## Background
Electronics assemblers who run inline board lines need a machine that takes bare, pasted circuit boards from the machine upstream, places surface-mount parts from tape on them, and passes them on. This is an inline SMT pick and place machine with one operator position at the front.

## Goals
- Place chips at a peak rate of 42,000 parts an hour.
- Handle parts from 0201 chips up to 28 × 28 × 12 mm and 30 g.
- Place chips within ±0.05 mm.
- Carry 30 feeders for 8 mm tape at delivery, with room for at least 50. The feeders have bodies 12 mm wide.
- Dispose of the spent tape without the operator cutting it.
- If power fails, leave the board and the parts on it undamaged.

## Constraints
- The rest of the line handles boards from 50 × 50 to 510 × 430 mm, 0.5 to 5 mm thick, moving left to right. Its transport height is 850 to 900 mm. Signals to neighbours follow IPC-SMEMA-9851.
- Floor space: 1,600 mm along the line and 2,000 mm deep, with every cover open and the operator's equipment in place. Height: 2,000 mm.
- Mass: 2,200 kg at most, standing on a plain factory floor without anchors.
- Supply: three-phase 380 V, 3 kW; compressed air at 0.5 to 0.7 MPa.
- Indoor use in two shifts. Tape is loaded while the machine runs, so guard openings must meet ISO 13857. Opening a guard must stop all motion.
- Volume: 150 machines a year.
- The maker is a builder of industrial machines. Press tools and injection moulds are not available, and fitters align each machine by hand.

## Design

**Ten parts a trip**

42,000 parts an hour is 0.086 s a part. A trip of 250 mm from feeder to board and back takes about 0.5 s, so the head must carry many parts at once. I choose ten spindles in a row. Feeder bodies are 12 mm wide, so I set the slots at 14 mm and give the spindles the same pitch. Ten neighbouring feeders can then be picked in one stroke. A turret would be more compact but picks one part at a time: ten strokes of 43 mm down and up at 1.2 m/s cost 0.72 s instead of 0.07 s.

The board stays still and the head moves. Moving the board at 20 m/s² would shake parts that only paste holds. Moving the feeders means shuttling 30 × 1.15 = 34.5 kg.

Sixty slots take 840 mm, which sets the 850 mm front opening. The head travels 750 mm in X and 850 mm in Y. All ten nozzles reach the whole of the longest board and 44 of the slots. The outer sixteen slots are served by some nozzles only, which I accept to keep the machine short.

**Driving the beam from both ends**

At 2 m/s a screw of 20 mm lead would turn at 6,000 rpm. A 20 mm screw a metre long whirls at about 3,200, so I use iron-core linear motors. A single Y motor would pull 509 mm off centre: 1,040 N × 0.509 m = 529 N·m, or 2.1 kN sideways on each of the four blocks, which stand 126 mm apart in pairs. Two motors of 520 N peak, one at each end, avoid that.

I estimate 35 kg for the beam and 16 kg for the head. That gives 1,040 / 51 = 20 m/s² with the head central. With the head at either end, one motor carries about 31 kg and the limit falls to 17 m/s². X reaches 520 / 16 = 32 m/s².

The beam is a two-cell aluminium extrusion, 100 × 140 mm with outer walls at least 12 mm thick. Rail, magnet and scale seats are milled in one set-up. The head's weight bends it by about 5 µm, even counted over the full 1,118 mm between the Y rails. Every gantry motor reads its own 1 µm scale.

Peak reaction along Y is 1,040 N. On 1,900 kg that shakes the machine at 0.55 m/s²; a welded frame that brought the total down to 900 kg would double it. The base and the two Y supports are therefore grey iron, sand cast and stress relieved. The base has a 45 mm deck, 1° draft and 4 mm of stock on machined faces. Each support has a window for the conveyor and sits on two dowels, one in a hole and one in a slot, so the pitch error between them cannot bind.

**Fitting ten axes into 14 mm**

Each spindle has its own tubular Z motor, 13.2 mm wide. The moving parts weigh about 90 g, so 22 N peak against a 4.2 N spring gives some 200 m/s². That spring is the answer to a power cut: at the top it still pushes 1.6 N, against 1.2 N for the spindle and a 30 g part. Before friction, that lifts the nozzle clear without a brake.

The rotation motors are 20 mm square and cannot stand at 14 mm. They go in two staggered rows, with belts on two levels at 2:1. A 28 mm square part of 30 g has an inertia of 0.03 × 2 × 0.028² / 12 = 3.9 × 10⁻⁶ kg·m². Reaching 1,800°/s in 50 ms takes 2.5 mN·m for the part alone, of the 60 available.

Small parts are scanned in flight by a camera that runs under the nozzles. Its prism stands 8 mm below the tips, so it passes parts up to 6.5 mm high. Taller or larger ones go over a fixed camera while the scanner stays parked. Spindles 1 and 2 do not take 28 mm parts then: the parked scanner blocks the first, and clears a turning part on the second by only 0.2 mm.

**Holding any board at one height**

The front rail is fixed and the rear one moves from 50 to 430 mm. One stepper turns two ball screws joined by a belt; two separate motors could skew the rail. Flat belts carry the board to a stopper. An air cylinder then lifts a steel table, which pushes a jaw on each rail and pinches the board's edges up under fixed lips. The top face is therefore always at the same height, whatever the thickness.

Every board stops at the same corner, so the cylinder stands 110 mm and 100 mm off the table's centre, toward that corner. A central push would act 307 mm from the middle of a 50 mm board; this one acts 160 mm from it, which about halves the moment on the guide bushes. The regulator is set at 0.5 MPa: 804 mm² × 0.5 = 402 N. By estimate, 0.7 MPa would bring the bushes to their static rating with the smallest board; that is still to be tested.

**Tape, hands and covers**

Spent tape drops through the deck past a raked blade into a drawer. The blade needs about 250 N by estimate, and a 40 mm cylinder gives 628 N at 0.5 MPa. Where a feeder is taken out, a guard leaves a slot just under 20 mm wide, 122 mm above the shear line. ISO 13857 asks for 120 mm at that opening, which the blade's top face and pusher don't keep.

Empty slots would leave 208 mm open under the hood. Each therefore carries a blank feeder, cut from 12 mm aluminium plate, which covers the tape throat and stands as high as the feeders' handles. An M4 screw holds it, so it comes off only with a key. Above the handles the hood's edge would still leave 27 mm, so its rail has a lip that reaches 17 mm further down.

Covers are 1.5 mm steel, laser cut and bent, on a welded subframe of stock flats and angles; no shape needs a press tool. The hood is 2 mm and opens 85° on gas springs. Hood, rear door and drawer have guard switches. These and two stop buttons feed a safety relay that stops the drives, dumps the air and switches off the vacuum pump and the fans.

Motors, guides, feeders, cameras, drives and valves are bought. A drag chain of 115 mm radius takes twelve lines up the left side to the beam; a smaller one takes eight on to the head.

**Building and reaching it**

The base is levelled first, and the pump and control pans slide in from front and rear. Supports, feeder bank with its blanks and conveyor follow, then the beam. The head is built and tested on a bench and located by two dowels and held by four M5 screws, so it can be exchanged whole. Subframe, conveyor rails and upper covers follow, then the drawer and feeders. In service the rear door comes off with four thumb screws, and the air unit hangs outside, where its bowl can be drained.

**Against the brief**

- Rate: missed. Travel 0.48 s, picking 0.07 s, ten placing strokes of 39 mm 0.65 s and nine hops of 20 mm at 0.063 s make 1.77 s per ten parts, at most about 20,000 an hour. A second beam and head with its own feeder bank would bring just under 30,000, as the beams stand back to back and the heads must take turns over the board, 1.22 s for ten parts. The full rate also needs that cut to 0.86 s, by shorter strokes that overlap the hops; how short they can be, and where the bank fits, has to be worked out.
- Accuracy of ±0.05 mm: to be tested.
- Part size: clearance met on spindles 3 to 10, with 14 mm beside the parked scanner, which passes 5 mm above placed parts of 12 mm; imaging on the fixed camera to be tested. The fitted feeders take 8 mm tape only, so large parts need wider feeders over several slots. For 0201 chips, a nozzle station behind the conveyor holds six nozzles with 0.2 mm bores; picking with them is to be tested.
- 30 g: to be tested, and only at reduced acceleration. The large nozzle holds 2.9 N at −80 kPa. With friction of 0.3 it resists 0.78 N sideways, but full X acceleration asks 0.98 N. Lifting such a part, Z must stay below 87 m/s². With a large nozzle on, the controller must therefore hold X and Y to 15 m/s² each, which together ask 0.64 N, and Z to 40 m/s².
- Feeders: met, 30 fitted and 60 slots.
- Spent tape: to be tested. Cutter and drawer take it without the operator, but the cutting force is an estimate.
- Power failure: missed, with the springs still to be tested. The springs have 0.4 N to spare at the top, before friction, and parts still on the nozzles lose their vacuum and may drop. The same can happen when an opened guard stops the pump. A vacuum tank with a non-return valve, and latching nozzle valves, must hold them until the operator has pushed the head clear of the board; the tank's volume has to be worked out from the leakage over that time. The air is dumped too, so the lift table sinks and lowers the board onto its belts; a throttle must slow it enough to leave the parts in place, and has yet to be sized.
- Boards: met. The rails take widths of 50 to 430 mm, the nozzles cover 510 mm of length, and the jaws close right up to the lips, with 6 mm between belt and lip for a 5 mm board. The ten support pins are magnetic and must be moved by hand for a new width.
- Line height: met. The feet reach from 842 to 920 mm, but not to a 950 mm line.
- Signals: met, with one socket for each neighbour; machine ready and board available pass by dry contacts and inputs.
- Space: met, about 1,435 mm along the line with the shelf and 1,775 mm deep with the hood open, or 1,800 mm while it swings. Height is 1,795 mm on a 900 mm line.
- Mass: met at 1,900 kg. With friction of 0.3 the feet hold 5.6 kN, against 1.2 kN from X and Y together, so no anchors are needed.
- Air: met. At 0.5 MPa the lift has 402 N for about 150 N of moving weight, and the regulator holds back a 0.7 MPa supply.
- Power: to be tested. With supplies of 90% efficiency, they and the pump can take about 1,900 W, which leaves 1,100 W for the linear motors.
- Two shifts: not shown. Each spindle makes about 4,000 strokes an hour; the life of springs, guides and hoses at that pace has to be worked out.
- Volume: not shown. The hours to build and hand-align 150 machines a year have to be worked out.
- Guarding: missed. With every slot filled, 10 mm stay open above the feeder handles. ISO 13857 asks for 80 mm there, and the head comes no nearer than 124 mm, even with its buffers crushed. One 8 mm feeder taken out opens 18 mm, for which 120 mm is enough. Two neighbours taken out together open 32 mm, and a single wider feeder over several slots at least as much, which asks for 850 mm: an arm then reaches the head and the tape throat. The feeder sockets tell only the computer, so how the safety relay learns of it has to be worked out. The tape throat keeps its distance to the shear line by only 2 mm, and the blade's top face stands 8 mm higher. The blade's pusher comes nearer still: it passes 69 mm below the throat and closes to 11 mm from the locating wall. The throat must narrow to 8 mm, where 20 mm is enough, and widen only under a fitted feeder, as the tape of 12 mm high parts is deeper than that; whether tape still drops freely is to be tested. The board slots in the sides are 66 mm high, and an arm can reach the head through them. Tunnels to the neighbours are needed; their length has to be worked out from the gaps in the buyer's line. Opening a guard stops the axes, in a time to be tested, and 0.2 s later cuts off the enclosed vacuum pump and the fans.

**Open points**

- The model that follows has none of the changes asked for under rate, power failure and guarding.
- All three hold up its release, guarding first.

design.py (build123d, millimetres) builds the pieces and their assembly, and ends with product, the parts list, where each made piece names the folder of its shop programs. Part 1 of 6:

FILE: design.py
"""Inline SMT placer: cast base, twin-driven beam, ten-spindle head, conveyor, feeder bank and sheet covers."""
import itertools
import math
from typing import NamedTuple

from build123d import *


# Base, bank, conveyor and covers share one datum: the floor under the middle of the front face.
# Beam and head pieces share the datum of their link; repeated pieces have their own.
SIDES = (-1, 1)
UP, DOWN, LEFT, RIGHT, FRONT, REAR = (0, 0, 1), (0, 0, -1), (-1, 0, 0), (1, 0, 0), (0, -1, 0), (0, 1, 0)
CUT = Mode.SUBTRACT

# ---------------------------------------------------------------- sizes: body
SHEET, HEAVY_SHEET, PAN_SHEET, BRACKET_SHEET = 1.5, 2, 5, 4
DEPTH, TOP, SKIRT = 1400, 1480, 98.5
BASE_HALF, BASE_INSET, BASE_BOTTOM, DECK, DECK_UNDER = 585, 10, 160, 616, 571
CAST_STOCK, DRAFT, LEAD_IN, BEARING_GRIP, DOWEL_GRIP, BUSH_D = 4, 1, 0.3, 0.01, 0.02, 5.5
DOWEL_PLAY, DOWEL_FLOAT = 0.04, 2  # room for a dowel across and along its slot
CROSS_WALLS, DECK_WAY, SUPPORT_WINDOW = ((470, 513), (937, 980)), ((330, 450), (1090, 1210)), ((383, 947), (665, 882))
FLAT_W, FLAT_T, ANGLE, ANGLE_T, BAR = 50, 12, 50, 5, 20  # stock sections of the subframe
HALF = BASE_HALF + FLAT_T + SHEET
ROOF_UNDER = TOP - SHEET
SEAM, SIDE_SEAM, SHOULDER, CHAMFER = 620, 1147, 1410, 118
OPENING, PILLAR_DEPTH, PILLAR_RETURN, PILLAR_X = 425, 266, 150, 511
CROSS_RAILS, HEAD_WAY = (PILLAR_DEPTH + 4, 1160), ((105, PILLAR_DEPTH), (1020, 1400))
RECESS, RECESS_DEPTH, CORNER_RETURN, SIDE_FLANGE = 410, 260, 36, 22
LOCK_Z, SILL_Z = 669, 644
SLOT_Y, SLOT_Z, SLOT_CORNER = (424, 886), (804, 870), 17
FOOT_X, FOOT_Y, RIB_Y = 498, (200, 1200), (200, 700, 1200)
STUD_D, STUD_THREAD, STUD_FLATS, SPANNER = 24, (90, 270), (29, 47), 19
FOOT_BORE, FOOT_RECESS, CLIP_Z = 16, 56, 6
SKIRT_X, PAN_HALF, PAN_BAR_Y = 560, 405, (290, 430, 1020, 1340)
PAN_TOP = BASE_BOTTOM + PAN_SHEET
VENT_PITCH, VENT_W, FAN_X, FAN_Z = 18.7, 7, 281, 291
DRAWER_Y, DRAWER_HALF, SLIDE_Z, SLIDE_L, PULL_Z = 140, 397.3, 526, 300, 461
HOOD_Y, HOOD_HALF, HOOD_EDGE, HOOD_LIP, RIB_X, RIB_T, RIB_BACK = 8, 423, 1007, (38, 949), 415, 6, 50
WINDOW_HALF, WINDOW_Z, WINDOW_LAP, HANDLE_SPAN = 362, (1035, 1367), 15, 230
HINGE_Y, HINGE_Z, HINGE_X, HOOD_OPEN = 267, 1485, 378, 85
DOOR_Y = DEPTH - HOOD_Y - SHEET
STRUT_X, STRUT_FIXED, STRUT_MOVING = 409, (225, 1442), (35, 1350)
SHELF_Z, SWIVEL, MONITOR_TILT = 940, (580, -30, 1236), 8
SWIVEL_STOP_R, SWIVEL_STOP_AT, SWIVEL_SWING = 19, 205, (-5, 30)  # turned in by 8 degrees, the monitor would stand in the hood's way

# ---------------------------------------------------------------- sizes: gantry
Y_TRAVEL, X_TRAVEL, Z_TRAVEL, SCAN_TRAVEL = 850, 750, 45, 154
SUPPORT_IN, SUPPORT_TOE, SUPPORT_Y, SUPPORT_TOP, SUPPORT_FLANGE, LEDGE = 480, 450, (235, 1390), 930, 30, 4
SUPPORT_DOWEL_D, SUPPORT_DOWEL_SEAT = 10, 18
Y_MID, Y_RAIL_X, Y_TRACK_X, Y_RAIL_L, Y_TRACK_L = 820, 559, 509, 1100, 1070
SCALE_FACE, SCALE_FACE_LOW, Y_SCALE_Z = 484, 876, 916  # the Y scales lie on upright milled faces, away from the rails' grease
SADDLE_T, SADDLE_HALF = 20, 105
BEAM_Y, BEAM_Z, BEAM_HALF, BEAM_D, BEAM_H, BEAM_WALL = 590, 990, 520, 100, 140, 12
X_RAIL_Z, X_TRACK_Z, X_SCALE_Z, X_RAIL_L, X_TRACK_L, X_RECESS = (18, 112), 65, 134, 1000, 960, 12
COIL_L, MOTOR_W, MAGNET_W, MAGNET_PITCH, TRACK_H, MOTOR_H, AIR_GAP = 200, 50, 33, 32, 10, 40, 1
MOTOR_RATED, MOTOR_PEAK = 200, 520  # 3 and 8 N/cm2 of air gap: 3.3 g in X, 2 g in Y
CARRIAGE_T, CARRIAGE_HALF, STOP_T, STOP_FOOT, BUFFER_Z, LIMIT_Z = 12, 103, 14, 13, 48, 23
BUFFER_L, BUFFER_GAP, BUFFER_STROKE = 26, 1, 10  # at full speed and unbraked, the head or half the gantry brings 30 J to a buffer
Y_CHAIN_X, Y_CHAIN_Z, Y_CHAIN_RISE, Y_CHAIN_SIZE, Y_CHAIN_TAIL = -551, 1010, 230, (50, 35), 95
X_CHAIN_Y, X_CHAIN_RISE, X_CHAIN_SIZE, X_CHAIN_TAIL, CHAIN_SEAT, CHAIN_SPARE = 40, 105, (62, 26), 90, 6, 10

# ---------------------------------------------------------------- sizes: head; z = 0 at the raised nozzle tips
HEAD_X, HEAD_Y, HEAD_Z = -115, 475, 887
PITCH, SPINDLES = 14, 10
SPINDLE_X = [(k - (SPINDLES - 1) / 2) * PITCH for k in range(SPINDLES)]
HEAD_HALF, BACK_Y, CHEEK_X, CHEEK_FRONT, HEAD_TOP = 100, (65, 75), (76, 84), -20, 386
HEAD_WAIST, LEG_W = SCALE_FACE - X_TRAVEL / 2 - BUFFER_GAP - BUFFER_STROKE - 1, 4.5  # the head's lower part clears a support with the buffer crushed
HOUSING_Z, HOUSING_HALF, MOTOR_Z, MOTOR_ROWS = (62, 92), 14, 88, (26.7, 50.9)
SLEEVE_Z, PULLEY_Z, BELT_Z, PULLEY_D, PINION_D = (32, 134), 93.3, (97.5, 108.8), 15.28, 7.64  # 32 and 16 teeth of 1.5
COLLAR_Z, CLAMP_Z, CLAMP_TOP, SHAFT_Z, ROD_Y = 180, (186, 196), 226, (22, 195), 14
Z_PLATE_Y, Z_PLATE_Z, Z_GROOVE, Z_RAIL_L, Z_BLOCK_Z, FORCER_Z = (34, 42), (145, 310), (5.3, 0.5), 76, 213, (230, 305)
NOZZLE_FLANGE, NOZZLE_CUP, HOLDER_NOSE, HOLDER_FLATS, TIP_D, TIP_SEAT = 10, 8, 7, (21, 28), 3, (4, 12)
TIP_BORES = {"Coarse tip": 1, "Medium tip": 0.65, "Fine tip": 0.35, "Micro tip": 0.2}  # for chips from 1206, 0603, 0402 and 0201 up
SPRING_WIRE, SPRING_D, SPRING_COILS, SPRING_FREE, SPRING_SEAT = 0.55, 9.3, 24, 95, 113  # 1.6 to 4.2 N and 240 to 620 MPa over the stroke
MANIFOLD_Y, VACUUM_Z, AIR_Z, LEAD_Z, NEEDLE_Z = -36, 215, 328, 363, 332
BOX_HALF, BOX_Y, BOX_FLOOR, BOX_TOP = 137, (-60, 70), 392, 489
SCAN_ROD, SCAN_RAIL_Z, SCAN_RAIL_L, SCAN_PLATE, SCAN_FLOOR = (70, 3), 30, 186, (49, 55), -19
FLEX_CLAMP, FLEX_RISE = (16, 21, 8), 27
BOARD_SIZE, BOARD_HOLES, BOARD_T, SPACER_H = (110, 54), (100, 44), 1.6, 8
BUS_PLUGS, CHANNEL_PLUGS = [(s * 45, 0) for s in SIDES], [(16 * k, 21) for k in range(-2, 3)]

# ---------------------------------------------------------------- sizes: conveyor, bank and cutter
EDGE_Y, WIDTH, WIDTHS = 450, 338, (50, 430)
RAIL_HALF, RAIL_T, RAIL_Z, WHEEL_X, WHEEL_Z, WHEEL_D = 592, 14, (815, 848), 570, 828, 26
PLATE_TOP, STAND_X, SCREW_Z, THRUST_Y, WIDTH_MOTOR_Y, WIDTH_RAIL_L = 631, 320, 710, 960, 1046, 490
STAND_FOOT, WIDTH_PULLEY_D, ROLLER_RISE = 12, 19.1, 48.4
RAIL_FLARE = (15, 2)  # leads in a board that arrives up to 2 aside
LIFT_Y, LIFT_Z, LIFT_T, LIFT_STROKE, PCB_T = 666, 717, 8, 35, 1.6
LIFT_PUSH = (110, -100)  # from the table's middle toward the stopper and the fixed rail, where every board is clamped
LIFT_POST_L, LIFT_WELL_D, LIFT_WELL_DEPTH = 120, 20, 22  # the posts fill their bushes at full lift, and sink into wells in the deck
BELT_LEDGE, LEDGE_TOP, JAW_X, JAW_STROKE = 3.5, WHEEL_Z + WHEEL_D / 2, 165, 7.5
JAW_FOOT = LIFT_Z + LIFT_T + LIFT_STROKE - (RAIL_Z[1] - LEDGE_TOP)  # the full lift closes the jaws up to the lips, so boards from 0.5 to 5 are clamped
STOPPER, STOPPER_Z, STOPPER_STROKE, STATION_Y, STATION_X, SHUTTER_STROKE = (270, 470), 765, 30, 940, -170, 5  # 25 is free under a passing board
SLOTS, FITTED = 60, range(10, 40)
SLOT_X = [(k - (SLOTS - 1) / 2) * PITCH for k in range(SLOTS)]
BANK_X, BANK_Y, TABLE_Y, TABLE_Z, SLOT_FRONT, SLOT_TOP = (424, 449), (165, 205), (178, 372), (700, 724), 186, 741
SLOT_SIZE, PAWL_Y, PAWL_DEPTH, PLUG_SLOT = (6.2, 4.5), (SLOT_FRONT + 10, SLOT_FRONT + 18), 6.5, (24, 7)
SLOT_TEE, PLUG_SIZE, PLUG_ENTRY, SOCKET_HALF = (9, 2.5), (6, 16), 8, 21
GUARD_LIP = (381, 751)  # leaves the tapes a throat of 19.5, 122 above the shear line (ISO 13857, table 4)
WALL_Y, WALL_Z, PIN_Z, PLUG_Z = (402, 417), (660, 822), (757, 813), 786
TAPE_WAY = (TABLE_Y[1] - 1, WALL_Y[0] + 1)
BLADE_HALF, BLADE_Y, BLADE_Z, BLADE_RAKE, PUSHER_Y = 390, (226, 370), (629, 637), 24, (317, 331)
CUTTER_Z, CUTTER_STROKE, CUTTER_RAIL_L = 668, 60, 145

# thread: pitch, clearance hole, cap head, counterbore, key
METRIC = {2: (0.4, 2.4, 3.8, 4.1, 1.5), 3: (0.5, 3.4, 5.5, 6.2, 2.5), 4: (0.7, 4.5, 7, 7.6, 3), 5: (0.8, 5.5, 8.5, 9.5, 4),
          6: (1, 6.6, 10, 11, 5), 8: (1.25, 9, 13, 14, 6), 12: (1.75, 13.5, 18, 20, 10)}
COARSE_HOLE = {4: 4.8}  # ISO 273, coarse
BUTTON_HEAD = {3: (5.7, 1.65), 4: (7.6, 2.2), 5: (9.5, 2.75), 8: (14, 4.4)}
SCREW_KINDS = {"ISO4762": "Cap screw", "ISO7380": "Button screw", "JCIS10": "Precision screw", "DIN464": "Thumb screw"}


# ---------------------------------------------------------------- features
def across(half):
    return (-half, half)


def middle(span):
    return sum(span) / 2


def aimed(at, way):
    """A place whose z axis points along way."""
    return Plane(origin=at, z_dir=way).location


def block(x, y, z, mode=Mode.ADD):
    with Locations((middle(x), middle(y), middle(z))):
        Box(abs(x[1] - x[0]), abs(y[1] - y[0]), abs(z[1] - z[0]), mode=mode)


def rods(points, way, d, length, mode=Mode.ADD):
    with Locations(*[aimed(at, way) for at in points]):
        Cylinder(d / 2, length, align=(Align.CENTER, Align.CENTER, Align.MIN), mode=mode)


def bores(points, way, d, depth):
    rods(points, way, d, depth, CUT)


def seats(points, way, d, depth, through=True):
    """Reamed holes with a lead-in at each mouth."""
    far = [(d, depth - LEAD_IN), (d + 2 * LEAD_IN, depth), (0, depth)] if through else [(d, depth), (0.5, depth + 0.28 * d), (0, depth + 0.28 * d)]
    with BuildPart(mode=Mode.PRIVATE) as reamed:
        turned([(0, 0), (d + 2 * LEAD_IN, 0), (d, LEAD_IN), *far])
    with Locations(*[aimed(at, way) for at in points]):
        add(reamed.part, mode=CUT)


def face_at(axis, level):
    """The sketch plane square to an axis: (y, z) for X, (x, z) for Y, (x, y) for Z."""
    return {"X": Plane.YZ.offset(level), "Y": Plane.XZ.offset(-level), "Z": Plane.XY.offset(level)}[axis]


def pull(sketch, axis, span, mode=Mode.ADD, taper=0):
    way = Vector({"X": RIGHT, "Y": REAR, "Z": UP}[axis]) * math.copysign(1, span[1] - span[0])
    faces = [face if face.normal_at().dot(way) > 0 else -face for face in sketch.faces()]
    extrude(faces, abs(span[1] - span[0]), dir=way, taper=taper, mode=mode)


def oblong(u, v, r=0):
    return [(u[0], v[0], r), (u[1], v[0], r), (u[1], v[1], r), (u[0], v[1], r)]


def mirrored(half):
    """A whole outline from its right half."""
    return [*half, *[(-u, *rest) for u, *rest in reversed(half)]]


def prism(axis, corners, span, mode=Mode.ADD, taper=0):
    """An outline of corners (u, v) or (u, v, radius), extruded along an axis."""
    with BuildSketch(face_at(axis, span[0])) as outline:
        Polygon(*[c[:2] for c in corners], align=None)
        for radius in sorted({c[2] for c in corners if len(c) > 2 and c[2]}):
            spots = [c[:2] for c in corners if c[2:] == (radius,)]
            fillet([v for v in outline.vertices() if any(math.dist((v.X, v.Y), s) < 1e-4 for s in spots)], radius)
    pull(outline.sketch, axis, span, mode, taper)


def slots(axis, centres, length, width, span, turn=0):
    with BuildSketch(face_at(axis, span[0])) as pattern:
        with Locations(*centres):
            SlotOverall(length, width, rotation=turn)
    pull(pattern.sketch, axis, span, CUT)


def dowel_slot(at, d, turn=0):
    """A blind slot with a lead-in, in a sole. It points at the first dowel of a pair and takes the second, whatever the error in their distance."""
    (x, y, z), width = at, d + DOWEL_PLAY
    slots("Z", [(x, y)], width + DOWEL_FLOAT, width, (z, z + 1.5 * d), turn)
    with BuildSketch(face_at("Z", z)) as mouth:
        with Locations((x, y)):
            SlotCenterToCenter(DOWEL_FLOAT, width + 2 * LEAD_IN, rotation=turn)
    pull(mouth.sketch, "Z", (z, z + LEAD_IN), CUT, 45)


def hexagon(flats, span, mode=Mode.ADD):
    with BuildSketch(face_at("Z", span[0])) as outline:
        RegularPolygon(flats / 2, 6, major_radius=False)
    pull(outline.sketch, "Z", span, mode)


def fold(axis, path, t, span):
    """Bent sheet, inside radius one thickness. The path is one face; the metal lies to its left, or to its right if t is negative."""
    points = [Vector(p) for p in path]
    ways = [(b - a).normalized() for a, b in zip(points, points[1:])]
    near, far = [], []
    for p, a, b in zip(points, [ways[0], *ways], [*ways, ways[-1]]):
        q = p + Vector(-a.Y - b.Y, a.X + b.X) * (t / (1 + a.dot(b)))
        bend = a.cross(b).Z * t
        radii = (0, 0) if abs(bend) < 1e-6 else (2 * abs(t), abs(t)) if bend > 0 else (abs(t), 2 * abs(t))
        near.append((p.X, p.Y, radii[0]))
        far.append((q.X, q.Y, radii[1]))
    prism(axis, near + far[::-1], span)


def turned(profile, mode=Mode.ADD):
    """A closed profile of (diameter, z), revolved about z."""
    with BuildSketch(Plane.XZ) as section:
        Polygon(*[(d / 2, z) for d, z in profile], align=None)
    revolve(section.sketch, Axis.Z, mode=mode)


def tube(bore, d, span):
    turned([(bore, span[0]), (d, span[0]), (d, span[1]), (bore, span[1])])


def other_hand(piece):
    with BuildPart() as p:
        add(piece)
        mirror(about=Plane.YZ, mode=Mode.REPLACE)
    return p.part


class Screws(NamedTuple):
    """A pattern of like screws. Each spot lies on the tapped face, z toward the head; grip is what lies under the head."""
    standard: str
    d: int
    length: int
    grip: float
    spots: list

    @property
    def size(self):
        return f"{self.standard} M{self.d}x{self.length}"

    def on(self, *places):
        return self._replace(spots=[place * spot for place in places for spot in self.spots])

    def within(self, place):
        return self.on(place.inverse())

    def hole(self, d, top, depth):
        with Locations(*[spot * Pos(0, 0, top) for spot in self.spots]):
            Cylinder(d / 2, depth, align=(Align.CENTER, Align.CENTER, Align.MAX), mode=CUT)

    def clear(self, sink=0):
        """Clearance holes, counterbored by sink."""
        self.hole(METRIC[self.d][1], self.grip, self.grip)
        if sink:
            self.hole(1.8 * self.d if self.standard == "JCIS10" else METRIC[self.d][3], self.grip + sink, sink)

    def clear_coarse(self):
        """Wider clearance holes, for the pitch error of a long row."""
        self.hole(COARSE_HOLE[self.d], self.grip, self.grip)

    def tap(self, depth=None):
        """Tapped holes of a given depth; without one, blind, with room past the tip and the drill's run-on."""
        pitch = METRIC[self.d][0]
        if not depth:
            depth = math.ceil(self.length - self.grip + 1.5 * pitch)
            self.hole(self.d - pitch, 0, depth + 3 * pitch)
        self.hole(self.d, 0, depth)

    def threads(self, depth):
        return [thread(False, self.d, spot.position, (spot * Pos(0, 0, -depth)).position) for spot in self.spots]


def caps(d, length, grip, head, points):
    return Screws("ISO4762", d, length, grip, [aimed(at, head) for at in points])


def buttons(d, length, grip, head, points):
    return Screws("ISO7380", d, length, grip, [aimed(at, head) for at in points])


class Dowels(NamedTuple):
    """Pins across a joint. Each point lies on the joint's face; way leads into the piece that slips on."""
    d: int
    way: tuple
    points: list

    def on(self, *shifts):
        return self._replace(points=[shift.position + at for shift in shifts for at in self.points])

    @property
    def places(self):
        return [aimed(at, self.way) * Pos(0, 0, -2 * self.d) for at in self.points]

    def tight(self, through=0):
        seats(self.points, -Vector(self.way), self.d - DOWEL_GRIP, through or 2 * self.d + 1, False)

    def free(self, through=0):
        seats(self.points, self.way, self.d + DOWEL_GRIP, through or 1.5 * self.d, bool(through))


def thread(male, d, start, end, pitch=None):
    return {"male": male, "d": d, "pitch": pitch or METRIC[d][0], "from": list(start), "to": list(end)}


class Guide(NamedTuple):
    """A profile rail along x, its underside on z = 0, and its sealed ball block."""
    width: float
    height: float
    pitch: float
    screw: int
    sink: float
    top: float
    gap: float
    block_w: float
    block_l: float
    holes: tuple
    deep: float
    standard: str = "ISO4762"

    def rail_screws(self, length):
        count = int((length - 10) // self.pitch) + 1
        return caps(self.screw, {2: 6, 3: 10, 4: 20, 6: 25}[self.screw], self.height - self.sink, UP,
                    [((k - (count - 1) / 2) * self.pitch, 0, 0) for k in range(count)])._replace(standard=self.standard)

    def block_screws(self, length=0, grip=0):
        return caps(self.screw, length, grip, UP, sorted({(a * self.holes[0] / 2, b * self.holes[1] / 2, self.top) for a in SIDES for b in SIDES}))

    def section(self, play=0):
        w, h = self.width / 2 + play, self.height
        return mirrored([(w, 0), (w, 0.45 * h), (w - 0.06 * self.width, 0.62 * h), (w, 0.8 * h), (w, h + play)])

    def rail(self, length):
        with BuildPart() as p:
            prism("X", self.section(), across(length / 2))
            self.rail_screws(length).clear(self.sink)
        return p.part

    def carriage(self):
        with BuildPart() as p:
            block(across(0.35 * self.block_l), across(self.block_w / 2), (self.gap, self.top))
            block(across(self.block_l / 2), across(0.48 * self.block_w), (self.gap, 0.95 * self.top))  # end caps with wipers
            prism("X", self.section(0.04), across(self.block_l), CUT)
            self.block_screws().tap(self.deep)
        return p.part


GUIDE_25 = Guide(23, 22, 60, 6, 9, 40, 5.5, 48, 84, (35, 35), 8)
GUIDE_15 = Guide(15, 15, 60, 4, 5.3, 28, 4.3, 34, 61.4, (26, 26), 5)
GUIDE_12 = Guide(12, 8, 25, 3, 4.5, 13, 3, 27, 34.7, (15, 20), 3.5)
GUIDE_9 = Guide(9, 6.5, 40, 3, 3.5, 10, 2, 20, 29, (10, 15), 3)
GUIDE_5 = Guide(5, 3.6, 15, 2, 0.8, 6, 1, 12, 24, (10, 0), 2, "JCIS10")  # MGN5 rail: counterbores 3.6 x 0.8

# ---------------------------------------------------------------- places
HERE = Location()
TURNED = Location((0, DEPTH, 0), (0, 0, 180))  # the covers repeat half a turn about the machine's middle
BOTH = [HERE, TURNED]
ALONG_Y, FACING_FRONT, FACING_REAR, FACING_RIGHT, FLIPPED = Rot(0, 0, 90), Rot(90, 0, 0), Rot(-90, 0, 0), Rot(0, 90, 0), Rot(180, 0, 0)
BEAM, HEAD = Pos(0, BEAM_Y, BEAM_Z), Pos(HEAD_X, HEAD_Y, HEAD_Z)
FEET = [Pos(s * FOOT_X, y, 0) for s in SIDES for y in FOOT_Y]
PAN_BARS = [Pos(0, y, BASE_BOTTOM) for y in PAN_BAR_Y]

Y_RAILS, Y_TRACKS = ([Pos(s * x, Y_MID, SUPPORT_TOP) * ALONG_Y for s in SIDES] for x in (Y_RAIL_X, Y_TRACK_X))
Y_SCALES = [Plane((s * SCALE_FACE, Y_MID, Y_SCALE_Z), REAR, (-s, 0, 0)).location for s in SIDES]
SADDLES = [Location((s * Y_RAIL_X, BEAM_Y + BEAM_D / 2, BEAM_Z - SADDLE_T), (0, 0, 90 - 90 * s)) for s in SIDES]
SADDLE_BLOCKS = [Pos(0, s * 63, -MOTOR_H) * ALONG_Y for s in SIDES]
SADDLE_COIL, SADDLE_READER = (Pos(x - Y_RAIL_X, 0, 0) * ALONG_Y for x in (Y_TRACK_X, SCALE_FACE - 7))
X_RAILS = [Pos(0, 0, z) * FACING_FRONT for z in X_RAIL_Z]
X_TRACK = Pos(0, X_RECESS, X_TRACK_Z) * FACING_FRONT
CARRIAGE = BEAM * Pos(HEAD_X, -GUIDE_15.top, X_TRACK_Z) * FACING_FRONT
CARRIAGE_BLOCKS = [Pos(s * 62, z - X_TRACK_Z, -GUIDE_15.top) for z in X_RAIL_Z for s in SIDES]
CARRIAGE_READER = Pos(0, X_SCALE_Z - X_TRACK_Z, 0)


def track_ends(track, travel, half):
    return [track * Rot(0, 0, turn) * Pos(travel / 2 + half + BUFFER_GAP + BUFFER_L, 0, 0) for turn in (180, 0)]


def chain_run(stroke, tail):
    """The lower run gives up half of the stroke that leads away from the loop, and keeps some to spare."""
    return (stroke + BUFFER_GAP + BUFFER_STROKE) / 2 + CHAIN_SPARE - tail


END_STOPS = [*[stop for track in Y_TRACKS for stop in track_ends(track, Y_TRAVEL, SADDLE_HALF)], *track_ends(BEAM * X_TRACK, X_TRAVEL, CARRIAGE_HALF)]
Y_RANGE = [Y_MID - BEAM_Y - BEAM_D / 2 + end for end in across(Y_TRAVEL / 2)]
X_RANGE = [end - HEAD_X for end in across(X_TRAVEL / 2)]
Y_CHAIN_RUN, X_CHAIN_RUN = chain_run(Y_RANGE[1], Y_CHAIN_TAIL), chain_run(X_RANGE[1], X_CHAIN_TAIL)
Y_CHAIN = Pos(Y_CHAIN_X, BEAM_D, Y_CHAIN_Z + Y_CHAIN_RISE - BEAM_Z) * Rot(0, 0, -90)  # on the beam
X_CHAIN = Location((HEAD_HALF, BEAM_Y + X_CHAIN_Y - HEAD_Y, BEAM_Z + BEAM_H + CHAIN_SEAT + X_CHAIN_RISE - HEAD_Z), (0, 0, 180))  # on the head
Y_ANCHOR, X_ANCHOR = BEAM * Y_CHAIN * Pos(-Y_CHAIN_TAIL, 0, -Y_CHAIN_RISE), HEAD * X_CHAIN * Pos(-X_CHAIN_TAIL, 0, -X_CHAIN_RISE)
JUNCTION, JUNCTION_SIZE = Pos(-400, BEAM_D, BEAM_H / 2) * FACING_REAR, (150, 90, 42)

AXES = [Pos(x, 0, 0) for x in SPINDLE_X]
R_MOTORS = [Pos(x, MOTOR_ROWS[k % 2], MOTOR_Z) for k, x in enumerate(SPINDLE_X)]
R_PULLEYS, R_PINIONS = ([Location((x, rows[k % 2], BELT_Z[k % 2]), (0, 180 * (k % 2), 0)) for k, x in enumerate(SPINDLE_X)] for rows in ((0, 0), MOTOR_ROWS))
R_HUB_Z = (BELT_Z[1] - BELT_Z[0]) / 2  # all hubs lie between the two belt levels
PULLEY_SCREW, PINION_SCREW, JOINT_SCREW = (caps(2, 2.5, 0, way, [at]) for way, at in ((FRONT, (0, -6.5, R_HUB_Z)), (REAR, (0, 4, R_HUB_Z)), (FRONT, (0, -7, CLAMP_Z[1] - 2))))
SLEEVE_BEARINGS = [Pos(0, 0, HOUSING_Z[0]), Pos(0, 0, HOUSING_Z[1]) * FLIPPED]
Z_RAIL, Z_BLOCK = (Pos(0, Z_PLATE_Y[0] + Z_GROOVE[1], z) * FACING_FRONT * ALONG_Y for z in (CLAMP_TOP - Z_RAIL_L / 2, Z_BLOCK_Z))
Z_GROOVE_X = [x + (Z_GROOVE[0] - GUIDE_5.width) / 2 for x in SPINDLE_X]  # each rail lies against the left flank of its groove
SCAN, SCAN_RAIL = Pos(-SCAN_TRAVEL / 2, 0, 0), Pos(0, BACK_Y[0], SCAN_RAIL_Z) * FACING_FRONT
FLEX_MOVING, FLEX_FIXED = Pos(-7, SCAN_ROD[0] + 9, SCAN_ROD[1]), Pos(-14, BACK_Y[1], SCAN_ROD[1] + FLEX_RISE)  # on the scan motor, on the head plate
MARK_CAMERAS = [Pos(s * (HEAD_WAIST - 14), CHEEK_FRONT - 14, 0) for s in SIDES]
NEEDLES = [(k * 2 * PITCH, MANIFOLD_Y, NEEDLE_Z) for k in range(-2, 3)]
GALLERY_Y = middle((MANIFOLD_Y, CHEEK_FRONT))
LEAD_WAYS = [[(x, y, HOUSING_Z[1]) for x in SPINDLE_X[::2] for y in (49, 56)], [(x, -26, LEAD_Z) for x in SPINDLE_X],
             [(x, BACK_Y[1], 54) for x in (80, 90)]]  # in the housing, the manifold and the head plate
LEAD_BUSHES = [HEAD * aimed(at, way) for spots, way in zip(LEAD_WAYS, (DOWN, REAR, FRONT)) for at in spots]
GRIPS = [(s * 112, 55, HEAD_TOP) for s in SIDES]
HEAD_BOARDS = [Pos(s * 60, -27, BOX_FLOOR) for s in SIDES]
BASE_BOARD = Pos(335, 1090, PAN_TOP)
BOARDS = [*[HEAD * place for place in HEAD_BOARDS], BASE_BOARD]

FRONT_RAIL, REAR_RAIL = Pos(0, EDGE_Y, 0), Pos(0, EDGE_Y + WIDTH, 0)
DRIVE_WHEELS, IDLE_WHEELS = ([FRONT_RAIL * Pos(x, 0, WHEEL_Z) * FACING_REAR, REAR_RAIL * Pos(x, 0, WHEEL_Z) * FACING_FRONT] for x in across(WHEEL_X))
FRONT_STANDS, REAR_STANDS, THRUST_STANDS = ([Pos(s * STAND_X, y, 0) for s in SIDES] for y in (EDGE_Y - RAIL_T / 2, EDGE_Y + WIDTH + RAIL_T / 2, THRUST_Y + RAIL_T / 2))
WIDTH_RAILS = [Pos(s * STAND_X, 714, PLATE_TOP) * ALONG_Y for s in SIDES]
STAND_BLOCK, STAND_NUT = Pos(0, 40, PLATE_TOP) * ALONG_Y, Pos(0, RAIL_T / 2, SCREW_Z) * FACING_REAR
WIDTH_SCREWS = [Pos(s * STAND_X, THRUST_Y, SCREW_Z) * FACING_REAR for s in SIDES]
SCREW_BEARINGS = [screw * place for screw in WIDTH_SCREWS for place in (Pos(0, 0, EDGE_Y - THRUST_Y) * FLIPPED, HERE, Pos(0, 0, RAIL_T) * FLIPPED)]
WIDTH_MOTOR, MOTOR_STAND = Pos(-STAND_X, WIDTH_MOTOR_Y + RAIL_T, SCREW_Z) * FACING_FRONT, Pos(-STAND_X, WIDTH_MOTOR_Y + RAIL_T / 2, 0)
WIDTH_BELT_AT, HUB_SCREW_AT, COUPLING_SCREWS = 33, 7.6, ((2.5, 60), (2, 78))  # along the ball screw; flat and place
SET_SCREWS = [place * Pos(flat + 5, 0, z) * FACING_RIGHT for place, flat, z in (
    *[(wheel, 2, 10.5) for wheel in DRIVE_WHEELS], *[(screw, 2.5, WIDTH_BELT_AT + HUB_SCREW_AT) for screw in WIDTH_SCREWS], *[(WIDTH_SCREWS[0], *at) for at in COUPLING_SCREWS])]
STEPPERS = [*[wheel * Pos(0, 0, -RAIL_T) for wheel in DRIVE_WHEELS], WIDTH_MOTOR]
LIFT_BED, LIFT_TABLE = Pos(0, LIFT_Y, PLATE_TOP), Pos(0, LIFT_Y, LIFT_Z)
LIFT_ROD, LIFT_POSTS = Pos(*LIFT_PUSH), [Pos(a * 190, b * 150, 0) for a in SIDES for b in SIDES]
LIFT_CYLINDER, LIFT_WELLS = LIFT_BED * LIFT_ROD, [post.position + (0, LIFT_Y, DECK) for post in LIFT_POSTS]
SUPPORT_PINS = [Pos(40 + 50 * k, y, LIFT_Z + LIFT_T) for k in range(5) for y in (EDGE_Y + 113, EDGE_Y + WIDTH - 113)]
RAIL_FACES = [FRONT_RAIL, REAR_RAIL * Rot(0, 0, 180)]
CABLE_CLIP = Pos(-425, RAIL_T, 833)  # on the rear rail
BOARD_SENSORS = [Pos(x, -RAIL_T / 2, RAIL_Z[0]) for x in (-500, 221, 530)]
PEDESTALS = [Pos(STATION_X, STATION_Y, 0), Pos(0, STATION_Y + 21.5, 0), Pos(-STATION_X, STATION_Y, 0)]
STATION, REJECT_BOX = (place * Pos(0, 0, RAIL_Z[0]) for place in PEDESTALS[::2])
ROLLER = PEDESTALS[2] * Pos(0, RAIL_T / 2, SCREW_Z + ROLLER_RISE) * FACING_REAR
ROLLER_REACH = THRUST_Y + WIDTH_BELT_AT - ROLLER.position.Y
STATION_H, STATION_HALF, POCKET_ROWS = 38, 84, across(12)
POCKETS = [(x, y) for y in POCKET_ROWS for x in SPINDLE_X]
SHUTTER_PINS = [(s * 76, 0, STATION_H) for s in SIDES]
SHUTTER_CYLINDER = Pos(STATION_HALF, 0, STATION_H - 12) * FACING_RIGHT
NOZZLES, TIPPED = [*[HEAD * axis for axis in AXES], *[STATION * Pos(x, y, STATION_H - 9.8) for x, y in POCKETS[SPINDLES:]]], 16
TIPS = dict(zip(TIP_BORES, (NOZZLES[:2], NOZZLES[2:5], NOZZLES[5:SPINDLES], NOZZLES[SPINDLES:TIPPED])))
VALVE_ISLAND = Pos(150, 1160, DECK)

CUTTER_RAILS, CUTTER_BLOCKS = ([Pos(s * 300, y, DECK) * ALONG_Y for y in rows for s in SIDES] for rows in ([295], [285, 245]))
CUTTER_CYLINDER = Pos(0, BANK_Y[1], CUTTER_Z) * FACING_REAR
FEEDERS = [Pos(SLOT_X[k], WALL_Y[0], SLOT_TOP) for k in FITTED]
BLANKS = [Pos(x, WALL_Y[0], SLOT_TOP) for k, x in enumerate(SLOT_X) if k not in FITTED]

FRONT_FANS = [Pos(s * FAN_X, RECESS_DEPTH + SHEET + PAN_SHEET, FAN_Z) * FACING_REAR for s in SIDES]
REAR_FANS = [Pos(s * FAN_X, DEPTH - SHEET - PAN_SHEET, FAN_Z) * FACING_FRONT for s in SIDES]
INLET, *LINE_SOCKETS = (Pos(x, DEPTH - SHEET, 230) * FACING_REAR for x in (120, -30, 30))  # mains; the machines up and down the line
PUMP, AIR_UNIT, DIN_RAIL = Pos(-90, 360, PAN_TOP), Pos(-120, DEPTH - SHEET, 320), Pos(260, 1275, PAN_TOP)
CASES = {"Servo drive": ((55, 150, 170), [Pos(x, 1115, PAN_TOP) for x in (-360, -290, -220)]),  # width, depth, height
         "Stepper driver": ((45, 150, 110), [Pos(-150, 1115, PAN_TOP)]), "Supply 48 V": ((50, 150, 125), [Pos(-80, 1115, PAN_TOP)]),
         "Supply 24 V": ((40, 150, 115), [Pos(80, 1115, PAN_TOP)]), "Computer": ((95, 150, 240), [Pos(195, 1115, PAN_TOP)]),
         "Mains filter": ((60, 60, 90), [Pos(20, 1275, PAN_TOP)])}
SLIDES = [Location((s * RECESS, DRAWER_Y + SHEET, SLIDE_Z), (0, 90 - 90 * s, 0)) for s in SIDES]
POSTS = [Pos(s * (BASE_HALF + FLAT_T / 2), y, 0) * Rot(0, 0, 90 - 90 * s) for s in SIDES for y in (PILLAR_DEPTH, DEPTH - PILLAR_DEPTH)]
PILLAR_BRACKETS = [Location((s * (OPENING + SHEET), 112, 0), (0, 0, 90 - 90 * s)) for s in SIDES]
CAPS = [turn * Pos(s * middle((OPENING, HALF)), 0, 0) for turn in BOTH for s in SIDES]
HINGES = [Pos(s * HINGE_X, HINGE_Y, HINGE_Z) for s in SIDES]
HOOD_SWITCHES = [Location((s * OPENING, 64, 980), (0, 0, 90 - 90 * s)) for s in SIDES]
DRAWER_SWITCH = Pos(RECESS, DRAWER_Y + 28, 390)
DOOR_SWITCH = Plane((400, CROSS_RAILS[1], ROOF_UNDER - 15), FRONT, RIGHT).location
LANES = [668 + 12 * n for n in range(8)]  # heights of the cables along a Y support
CABLE_CLAMPS = [Location((s * SUPPORT_IN, y, 0), (0, 0, 90 + 90 * s)) for s in SIDES for y in (369, 961)]
BEAM_CLAMPS = [Pos(x, BEAM_D, BEAM_H / 2 - middle((LANES[0], LANES[-1]))) * ALONG_Y for x in (-130, 80)]  # on the beam
EARTH_STUDS = [Pos(90, 400, PAN_TOP), Pos(250, 1345, PAN_TOP), Pos(250, DEPTH - SHEET, 470) * FACING_FRONT, Pos(560, SHEET, 760) * FACING_REAR]
SILL_STUDS = [Pos(s * (BASE_HALF + FLAT_T / 2), 520, SILL_Z + FLAT_W) * ALONG_Y for s in SIDES]
SIDE_STUDS = [Plane((s * (HALF - SHEET), 460, 740), REAR, (-s, 0, 0)).location for s in SIDES]
RAIL_STUD, HOOD_STUD, DOOR_STUD = Pos(350, CROSS_RAILS[0], 1445) * FACING_FRONT, Pos(230, 245, TOP - HEAVY_SHEET) * FLIPPED, Pos(290, DOOR_Y, 720) * FACING_FRONT
EARTH_BOLT, BEAM_BOLT, HEAD_BOLT = Pos(290, 1250, DECK), Pos(-500, BEAM_D, 100) * FACING_REAR, Pos(-65, BACK_Y[1], 325) * FACING_REAR
LIP_SLOPE = math.degrees(math.atan2(HOOD_LIP[0] - HOOD_Y, HOOD_EDGE - HOOD_LIP[1]))
HANDLE = Location((0, middle((HOOD_Y, HOOD_LIP[0])), middle((HOOD_EDGE, HOOD_LIP[1]))), (90 + LIP_SLOPE, 0, 0))
STRUT_L = math.dist(STRUT_FIXED, STRUT_MOVING)
STRUT_STROKE = ((Vector(STRUT_MOVING) - (HINGE_Y, HINGE_Z)).rotate(Axis.Z, -HOOD_OPEN) + (HINGE_Y, HINGE_Z) - STRUT_FIXED).length - STRUT_L
STRUT_WAY = (Vector(0, *STRUT_MOVING) - Vector(0, *STRUT_FIXED)).normalized()
STRUTS = [Plane((s * STRUT_X, *STRUT_FIXED), RIGHT, STRUT_WAY).location for s in SIDES]
STRUT_PINS = [place for s in SIDES for place in (aimed((s * (STRUT_X - 6), *STRUT_FIXED), (s, 0, 0)), aimed((s * RIB_X, *STRUT_MOVING), (-s, 0, 0)))]
MONITOR = Location((599, -56, 1331), (90 - MONITOR_TILT, 0, 0))
TOWER = Pos(-525, 668, TOP)


def on_front(x, z, y=0):
    return Pos(x, y, z) * FACING_FRONT


STOP_BUTTON, ISOLATOR, MONITOR_LEAD = on_front(PILLAR_X, 1141), on_front(PILLAR_X, 693), on_front(480, 1320)
REAR_STOP = TURNED * on_front(-PILLAR_X, STOP_BUTTON.position.Z)
MAINS_IN, MAINS_OUT, MAINS_EARTH = (-14, -21), (10, 15), (20, -20)  # on the isolator's back
BUTTONS = [on_front(PILLAR_X + 47 * k, z) for z in (1067, 1020) for k in (-1, 0, 1)]
PORTS = {"USB port": ((14, 7), [(PILLAR_X + s * 24, 872) for s in SIDES]), "Network port": ((22, 18), [(-542, 702)]), "Service port": ((28, 26), [(-486, 698)])}

# ---------------------------------------------------------------- screw patterns and dowels
SKIRT_SCREWS = caps(8, 50, 35, DOWN, [(SKIRT_X, y, BASE_BOTTOM) for y in RIB_Y])
PAN_BAR_SCREWS = caps(8, 35, BAR, DOWN, [(s * FOOT_X, 0, 0) for s in SIDES])
FRONT_PAN_SCREWS, REAR_PAN_SCREWS = (caps(5, 12, PAN_SHEET, UP, [(s * 380, y, BASE_BOTTOM) for s in SIDES]) for y in PAN_BAR_Y[::3])
FAN_SCREWS = caps(4, 10, 5.5, UP, [(a * 52.5, b * 52.5, 0) for a in SIDES for b in SIDES])
DIN_SCREWS = buttons(4, 8, 1, UP, [(s * 130, 0, 0) for s in SIDES])
PUMP_SCREWS = caps(5, 20, 12, UP, [(a * 80, b * 55, 0) for a in SIDES for b in SIDES])
AIR_SCREWS = caps(4, 10, 4, REAR, [(s * 26, 0, 0) for s in SIDES])
LINE_SCREWS = buttons(3, 8, 2.4, UP, [(a * 14.3, b * 14.3, 0) for a in SIDES for b in SIDES])  # CPC shell 17, square flange
BOARD_SCREWS = caps(3, 16, SPACER_H + BOARD_T, UP, [(a * BOARD_HOLES[0] / 2, b * BOARD_HOLES[1] / 2, 0) for a in SIDES for b in SIDES])


def ear_screws(depth):
    return caps(4, 8, 2, UP, [(0, s * (depth / 2 + 7), 0) for s in SIDES])


SUPPORT_BOLTS = [caps(12, 50, SUPPORT_FLANGE, UP, [(s * 464, y, DECK) for y in range(275, 1340, 210)]) for s in SIDES]
SUPPORT_DOWELS = [[(s * 530, y, DECK) for y in (300, 1320)] for s in SIDES]
Y_TRACK_SCREWS, X_TRACK_SCREWS = (caps(4, 12, 5.5, UP, [(2 * k * MAGNET_PITCH, s * (MAGNET_W / 2 + 4), 0) for k in range(-n, n + 1) for s in SIDES]) for n in (8, 7))
STOP_SCREWS = caps(8, 25, STOP_FOOT, UP, [(-8, s * 17.5, 0) for s in SIDES])
EARTH_SCREW = caps(6, 10, 0, UP, [(0, 0, 0)])
CABLE_CLAMP_SCREWS = caps(4, 20, 14, RIGHT, [(0, 0, z) for z in (LANES[0] - 12, LANES[-1] + 12)])
COIL_SCREWS = caps(5, 12, 6, UP, [(a * 80, b * 15, 0) for a in SIDES for b in SIDES])
READER_SCREWS = caps(3, 12, 8, UP, [(s * 12, 0, 0) for s in SIDES])
Y_READER_SCREWS = caps(3, 12, 4, DOWN, [(s * 26, 0, 0) for s in SIDES])
SADDLE_SCREWS = GUIDE_25.block_screws(25, 18).on(*SADDLE_BLOCKS)
BEAM_SCREWS = caps(8, 25, 11, DOWN, [(x, s * 16, SADDLE_T) for x in (-110, -54) for s in SIDES])
BEAM_DOWELS = [Pos(x, 0, SADDLE_T) for x in (-96, -68)]
CARRIAGE_SCREWS = GUIDE_15.block_screws(12, 7.5).on(*CARRIAGE_BLOCKS)
X_TROUGH_SCREWS = buttons(4, 10, SHEET, UP, [(x, X_CHAIN_Y + 6, BEAM_H) for x in (-370, -200, -30)])
MAST_SCREWS = caps(5, 12, BRACKET_SHEET, UP, [(x, 80, BEAM_H) for x in (-496, -478)])
CHAIN_SCREWS = caps(4, 10, BRACKET_SHEET, DOWN, [(15, s * 10, 0) for s in SIDES])
ANCHOR_SCREWS = buttons(4, 10, 2 * SHEET, UP, [(-12, s * 10, -CHAIN_SEAT) for s in SIDES])
Y_TROUGH_SCREWS = buttons(5, 10, SHEET, RIGHT, [(-BASE_HALF, y, Y_CHAIN_Z + 14) for y in (PILLAR_DEPTH, DEPTH - PILLAR_DEPTH)])

HEAD_LEVEL = BEAM_Z + X_TRACK_Z - HEAD_Z
HEAD_SCREWS = caps(5, 20, 10, FRONT, [(a * 92, BACK_Y[1], HEAD_LEVEL + b * 30) for a in SIDES for b in SIDES])
HEAD_DOWELS = [(s * 92, BACK_Y[1], HEAD_LEVEL) for s in SIDES]
CHEEKS = [Pos(s * middle(CHEEK_X), 0, 0) for s in SIDES]
CHEEK_T = CHEEK_X[1] - CHEEK_X[0]
CHEEK_SCREWS = caps(4, 12, 5, REAR, [(0, BACK_Y[0], z) for z in (80, 260, 370)])
HOUSING_SCREWS = [caps(3, 16, CHEEK_T, (s, 0, 0), [(s * CHEEK_X[0], y, 77) for y in across(9.5)]) for s in SIDES]
Z_PLATE_SCREWS = [caps(4, 16, CHEEK_T, (s, 0, 0), [(s * CHEEK_X[0], middle(Z_PLATE_Y), z) for z in (166, 268)]) for s in SIDES]
HOUSING_DOWELS = [Dowels(3, (s, 0, 0), [(s * CHEEK_X[0], k * 9.5, middle(HOUSING_Z) + k * 10) for k in SIDES]) for s in SIDES]
Z_PLATE_DOWELS = [Dowels(3, (s, 0, 0), [(s * CHEEK_X[0], middle(Z_PLATE_Y), z) for z in (185, 256)]) for s in SIDES]
CHEEK_DOWELS = Dowels(3, REAR, [(0, BACK_Y[0], z) for z in (95, 205)])
MANIFOLD_SCREWS = caps(4, 25, 16, FRONT, [(0, CHEEK_FRONT, z) for z in (175, 300)])
FLOOR_SCREWS = caps(4, 10, 1.8, UP, [(0, y, HEAD_TOP) for y in (-10, 40)])
MARK_SCREWS = caps(3, 35, 28, FRONT, [(0, CHEEK_FRONT, z) for z in (90, 110)])
GUARD_SCREWS = buttons(3, 6, SHEET, FRONT, [(s * 4 * PITCH, -HOUSING_HALF, 69) for s in SIDES])
R_MOTOR_SCREWS = caps(2, 6, 4, UP, [(s * 8, s * 8, 0) for s in SIDES])
CLAMP_SCREWS = GUIDE_5.block_screws(6, 4.5).on(Z_BLOCK)
FORCER_SCREWS = caps(3, 12, 8, REAR, [(0, Z_PLATE_Y[0], z) for z in (240, 295)])
VALVE_SCREWS = caps(3, 12, 6, FRONT, [(0, MANIFOLD_Y, z) for z in (158, 318)])
SCAN_SCREWS = GUIDE_9.block_screws(6, 3.5).on(SCAN_RAIL)
SCAN_MOTOR_SCREWS = caps(3, 10, 6, FRONT, [(s * 9, SCAN_PLATE[1], SCAN_ROD[1]) for s in SIDES])
SCAN_CAMERA_SCREWS = caps(3, 10, 6, REAR, [(s * 6, SCAN_PLATE[0], -12) for s in SIDES])
ROD_SET_SCREWS = [(s * (HEAD_WAIST - LEG_W / 2), SCAN_ROD[0], -6) for s in SIDES]
FLEX_SCREWS = caps(3, 25, FLEX_CLAMP[1], REAR, [(s * 4.5, 0, 0) for s in SIDES])
TRAY_SCREWS = buttons(3, 6, SHEET, REAR, [(s * 60, BACK_Y[1], 43) for s in SIDES])
DRIVE_SCREWS = caps(4, 12, 6, DOWN, [(s * 95, 30, BOX_FLOOR) for s in SIDES])
BOX_SCREWS = [buttons(3, 6, SHEET, way, [(x, y, 463) for x in (-99, -33, 33)]) for way, y in ((FRONT, BOX_Y[0] + SHEET), (REAR, BOX_Y[1] - SHEET))]
ARM_SCREWS = caps(4, 10, BRACKET_SHEET, REAR, [(x, BACK_Y[1], 325) for x in (68, 92)])

PLATE_SCREWS = caps(8, 30, 15, UP, [(s * 265, y, DECK) for s in SIDES for y in (540, 880, 1045)])
STAND_SCREWS = caps(6, 25, STAND_FOOT, UP, [(s * 31.5, 0, PLATE_TOP) for s in SIDES])
STAND_DOWELS, DOWELLED_STANDS = Dowels(6, UP, [(s * 14, 0, PLATE_TOP) for s in SIDES]), [*FRONT_STANDS, *THRUST_STANDS, *PEDESTALS]
ROLLER_SCREW = caps(5, 25, RAIL_T, DOWN, [(0, 0, 0)])
RAIL_SCREWS, STATION_SCREWS, LIGHT_SCREWS, REJECT_SCREWS = (caps(5, length, grip, UP, [(s * PITCH, 0, RAIL_Z[0]) for s in SIDES])
                                                            for length, grip in ((35, 26), (40, 31), (25, 16), (10, 0)))
LIP_SCREWS = buttons(3, 8, HEAVY_SHEET, UP, [(x, -RAIL_T / 2, RAIL_Z[1]) for x in (-520, -260, 0, 260, 520)])
STEPPER_SCREWS = caps(3, 12, 8, UP, [(a * 15.5, b * 15.5, 0) for a in SIDES for b in SIDES])  # NEMA 17
TRANSPORT_SCREWS = [caps(3, 12, 8, (0, -s, 0), [(a * 15.5 - WHEEL_X, s * RAIL_T, WHEEL_Z - 15.5) for a in SIDES]) for s in SIDES]  # the lower pair only: the board runs past the upper
LEDGE_SCREWS = buttons(3, 6, 1.7, REAR, [(89 * k, 0, LEDGE_TOP - 4.5) for k in range(-6, 7)])
IDLER_SCREWS = caps(5, 16, 5.5, UP, [(0, 0, 0)])
SENSOR_SCREWS = caps(3, 16, 10, DOWN, [(s * 6, 0, 0) for s in SIDES])
FOOT_SCREWS = GUIDE_15.block_screws(12, 8).on(STAND_BLOCK)
NUT_SCREWS = caps(4, 20, 10, UP, [(s * 16, 0, 0) for s in SIDES])
CYLINDER_SCREWS = caps(5, 80, 70, UP, [(a * 16.25, b * 16.25, 0) for a in SIDES for b in SIDES])  # ISO 21287, bore 32
CUTTER_SCREWS = caps(5, 100, 90, UP, [(a * 19, b * 19, 0) for a in SIDES for b in SIDES])  # ISO 21287, bore 40
JAW_PINS = caps(3, 5, 0, REAR, [(s * JAW_X, BELT_LEDGE, LEDGE_TOP - 4.5) for s in SIDES])
CLIP_SCREW = buttons(4, 8, SHEET, REAR, [(0, 0, 0)])
BUSH_SCREWS = caps(4, 16, 6, UP, [(s * 19, 0, 0) for s in SIDES])
TABLE_SCREWS = buttons(8, 20, LIFT_T, UP, [(0, 0, 0)])
FIXED_CAMERA_SCREWS = caps(3, 20, RAIL_T, REAR, [(s * 10, -RAIL_T / 2, 680) for s in SIDES])
SHUTTER_SCREWS = buttons(3, 6, SHEET, UP, [(0, 0, 32)]).on(SHUTTER_CYLINDER)

BANK_BOLTS = caps(8, 80, 65, UP, [(0, y, DECK) for y in (225, 325)])
BANK_CHEEKS = [Pos(s * middle(BANK_X), 0, 0) for s in SIDES]
BANK_TABLE_SCREWS = caps(8, 30, 15, UP, [(0, y, TABLE_Z[0]) for y in (195, 355)])
WALL_SCREWS = caps(8, 30, 15, REAR, [(0, WALL_Y[0], z) for z in (671, 689)])
BANK_BEAM_SCREWS = caps(8, 30, 15, UP, [(x, 193, TABLE_Z[0]) for x in (-330, -110, 110, 330)])
SLOT_PLATE_SCREWS = caps(5, 25, 18, DOWN, [(s * 24 * PITCH, y, TABLE_Z[1]) for s in SIDES for y in (230, 345)])
BANK_DOWELS, TABLE_DOWEL, WALL_DOWEL = Dowels(6, UP, [(0, y, DECK) for y in (200, 350)]), Dowels(6, UP, [(0, middle(TABLE_Y), TABLE_Z[0])]), Dowels(6, REAR, [(0, WALL_Y[0], 730)])
SLOT_PLATE_DOWELS = Dowels(6, UP, [(s * 28 * PITCH, middle(TABLE_Y), TABLE_Z[1]) for s in SIDES])
THROAT_SCREWS = buttons(4, 8, SHEET, REAR, [(175 * k, TABLE_Y[1], middle(TABLE_Z)) for k in range(-2, 3)])
STRIP_SCREWS = buttons(4, 8, SHEET, DOWN, [(x, 185, SEAM) for x in (-330, 0, 330)])
CHUTE_SCREWS = buttons(4, 8, SHEET, FRONT, [(s * 300, WALL_Y[0], 715) for s in SIDES])
SOCKET_SCREWS = caps(4, 20, 12, REAR, [(10 * k * PITCH, WALL_Y[1], PLUG_Z + s * (SOCKET_HALF - 4)) for k in range(-3, 4) for s in SIDES])
BLANK_SCREW = caps(4, 16, 10, UP, [(0, -112, -SLOT_SIZE[1])])  # into the floor of a feeder slot
BLADE_SCREWS = GUIDE_12.block_screws(8, 5).on(*CUTTER_BLOCKS)
ANVIL_SCREWS = caps(6, 16, 6, UP, [(x, 419, DECK) for x in (-360, -120, 120, 360)])
PUSHER_SCREWS = caps(5, 40, 33, UP, [(s * 18, middle(PUSHER_Y), BLADE_Z[1]) for s in SIDES])
PUSH_ROD_SCREW = buttons(8, 25, 14, REAR, [(0, PUSHER_Y[0], CUTTER_Z)])

BRACKET_SCREWS = caps(5, 16, BRACKET_SHEET + HEAVY_SHEET, UP, [(28, s * 17, DECK) for s in SIDES])
RETURN_SCREWS = buttons(8, 12, SHEET + BRACKET_SHEET, LEFT, [(BRACKET_SHEET, 0, z) for z in (667, 714)])
KICK_SCREWS = [caps(5, 12, HEAVY_SHEET, (s, 0, 0), [(s * RECESS, 262.5, 111)]) for s in SIDES]
SLIDE_SCREWS = buttons(4, 5, HEAVY_SHEET, RIGHT, [(0, y, 0) for y in (30, 270)])
BIN_SCREWS = buttons(4, 6, SHEET, LEFT, [(DRAWER_HALF - RECESS, y, 0) for y in (50, 250)])
PANEL_SCREW_X = [224 * (k - 1.5) for k in range(4)]
DRAWER_SCREWS = buttons(3, 6, SHEET, FRONT, [(x, DRAWER_Y + SHEET, 524) for x in PANEL_SCREW_X])
RECESS_SCREWS = buttons(4, 8, SHEET, FRONT, [(x, RECESS_DEPTH + SHEET, 184) for x in PANEL_SCREW_X])
POST_SCREWS = caps(6, 16, 5.5, RIGHT, [(-FLAT_T / 2, 0, z) for z in (760, 880)])
CORNER_TOP_SCREWS = [buttons(4, 8, SHEET, UP, [(s * x, 25, DECK) for x in (426, 441)]) for s in SIDES]
CORNER_LOW_SCREWS = [buttons(4, 8, SHEET, FRONT, [(s * SKIRT_X, SHEET, 151)]) for s in SIDES]
LOWER_SIDE_SCREWS = buttons(4, 8, SHEET, RIGHT, [(BASE_HALF, y, 632) for y in (340, 700, 1060)])
MIDDLE_SIDE_SCREWS = buttons(8, 10, SHEET, RIGHT, [(HALF - SHEET, y, LOCK_Z) for y in (355, DEPTH - 355)])
PILLAR_SCREWS = [buttons(8, 10, SHEET, (s, 0, 0), [(s * (HALF - SHEET), 125, LOCK_Z)]) for s in SIDES]
SEAM_SCREWS = buttons(3, 6, SHEET, UP, [(HALF - 14, y, SIDE_SEAM) for y in (350, 700, 1050)])
UPPER_SIDE_SCREWS = buttons(4, 8, SHEET, UP, [(HALF - 15, y, ROOF_UNDER) for y in (350, 700, 1050)])
ROOF_SCREWS = buttons(4, 8, SHEET, UP, [(560, y, ROOF_UNDER) for y in (350, 700, 1050)])
CAP_SCREWS = [buttons(4, 8, SHEET, UP, [(s * 565, y, ROOF_UNDER) for y in (160, 240)]) for s in SIDES]
DOOR_TOP_SCREWS = buttons(4, 8, SHEET, UP, [(s * HINGE_X, 1146, ROOF_UNDER) for s in SIDES])._replace(standard="DIN464")
DOOR_LOW_SCREWS = buttons(4, 8, SHEET, REAR, [(s * 300, DOOR_Y, 654) for s in SIDES])._replace(standard="DIN464")
REAR_SILL_SCREWS = caps(5, 16, ANGLE_T, UP, [(s * 250, 1360, DECK) for s in SIDES])
REAR_TOP_SCREWS = buttons(4, 8, SHEET, REAR, [(s * 350, DOOR_Y, 630) for s in SIDES])
REAR_LOW_SCREWS = buttons(4, 8, SHEET, REAR, [(s * 380, DEPTH - SHEET, 184) for s in SIDES])
HINGE_FIXED_SCREWS = buttons(5, 12, 3 + SHEET, UP, [(s * 18, 22, ROOF_UNDER - HINGE_Z) for s in SIDES])
HINGE_HOOD_SCREWS = buttons(5, 12, 3 + HEAVY_SHEET, UP, [(s * 18, -22, TOP - HEAVY_SHEET - HINGE_Z) for s in SIDES])
LIP_BOSSES = [(23, 999), (42, 960)]
HOOD_RAIL_SCREWS = [caps(4, 12, 1.8, (s, 0, 0), [(s * RIB_X, *at) for at in LIP_BOSSES]) for s in SIDES]
HANDLE_SCREWS = caps(5, 10, 4, DOWN, [(s * HANDLE_SPAN / 2, 0, 0) for s in SIDES])
SWITCH_SCREWS = buttons(4, 8, SHEET, RIGHT, [(0, 0, z) for z in across(14)])
DRAWER_SWITCH_SCREWS = SWITCH_SCREWS._replace(grip=HEAVY_SHEET).on(DRAWER_SWITCH)
DOOR_SWITCH_SCREWS = SWITCH_SCREWS._replace(length=12, grip=ANGLE_T).on(DOOR_SWITCH)
SHELF_SCREWS = buttons(5, 12, PAN_SHEET + SHEET, FRONT, [(PILLAR_X + 64 * k, SHEET, 917) for k in (-1, 0, 1)])
SWIVEL_SCREWS = buttons(4, 6, SHEET, REAR, [(x, 0, 1270) for x in (520, 575)])
SWIVEL_STOP = caps(4, 6, 0, UP, [Vector(SWIVEL) + Vector(SWIVEL_STOP_R, 0).rotate(Axis.Z, SWIVEL_STOP_AT)])
VESA_SCREWS = caps(4, 10, BRACKET_SHEET, DOWN, [(a * 37.5, b * 37.5, 0) for a in SIDES for b in SIDES])  # VESA 75


def hand(side):
    """Index into a left and right pair."""
    return SIDES.index(side)
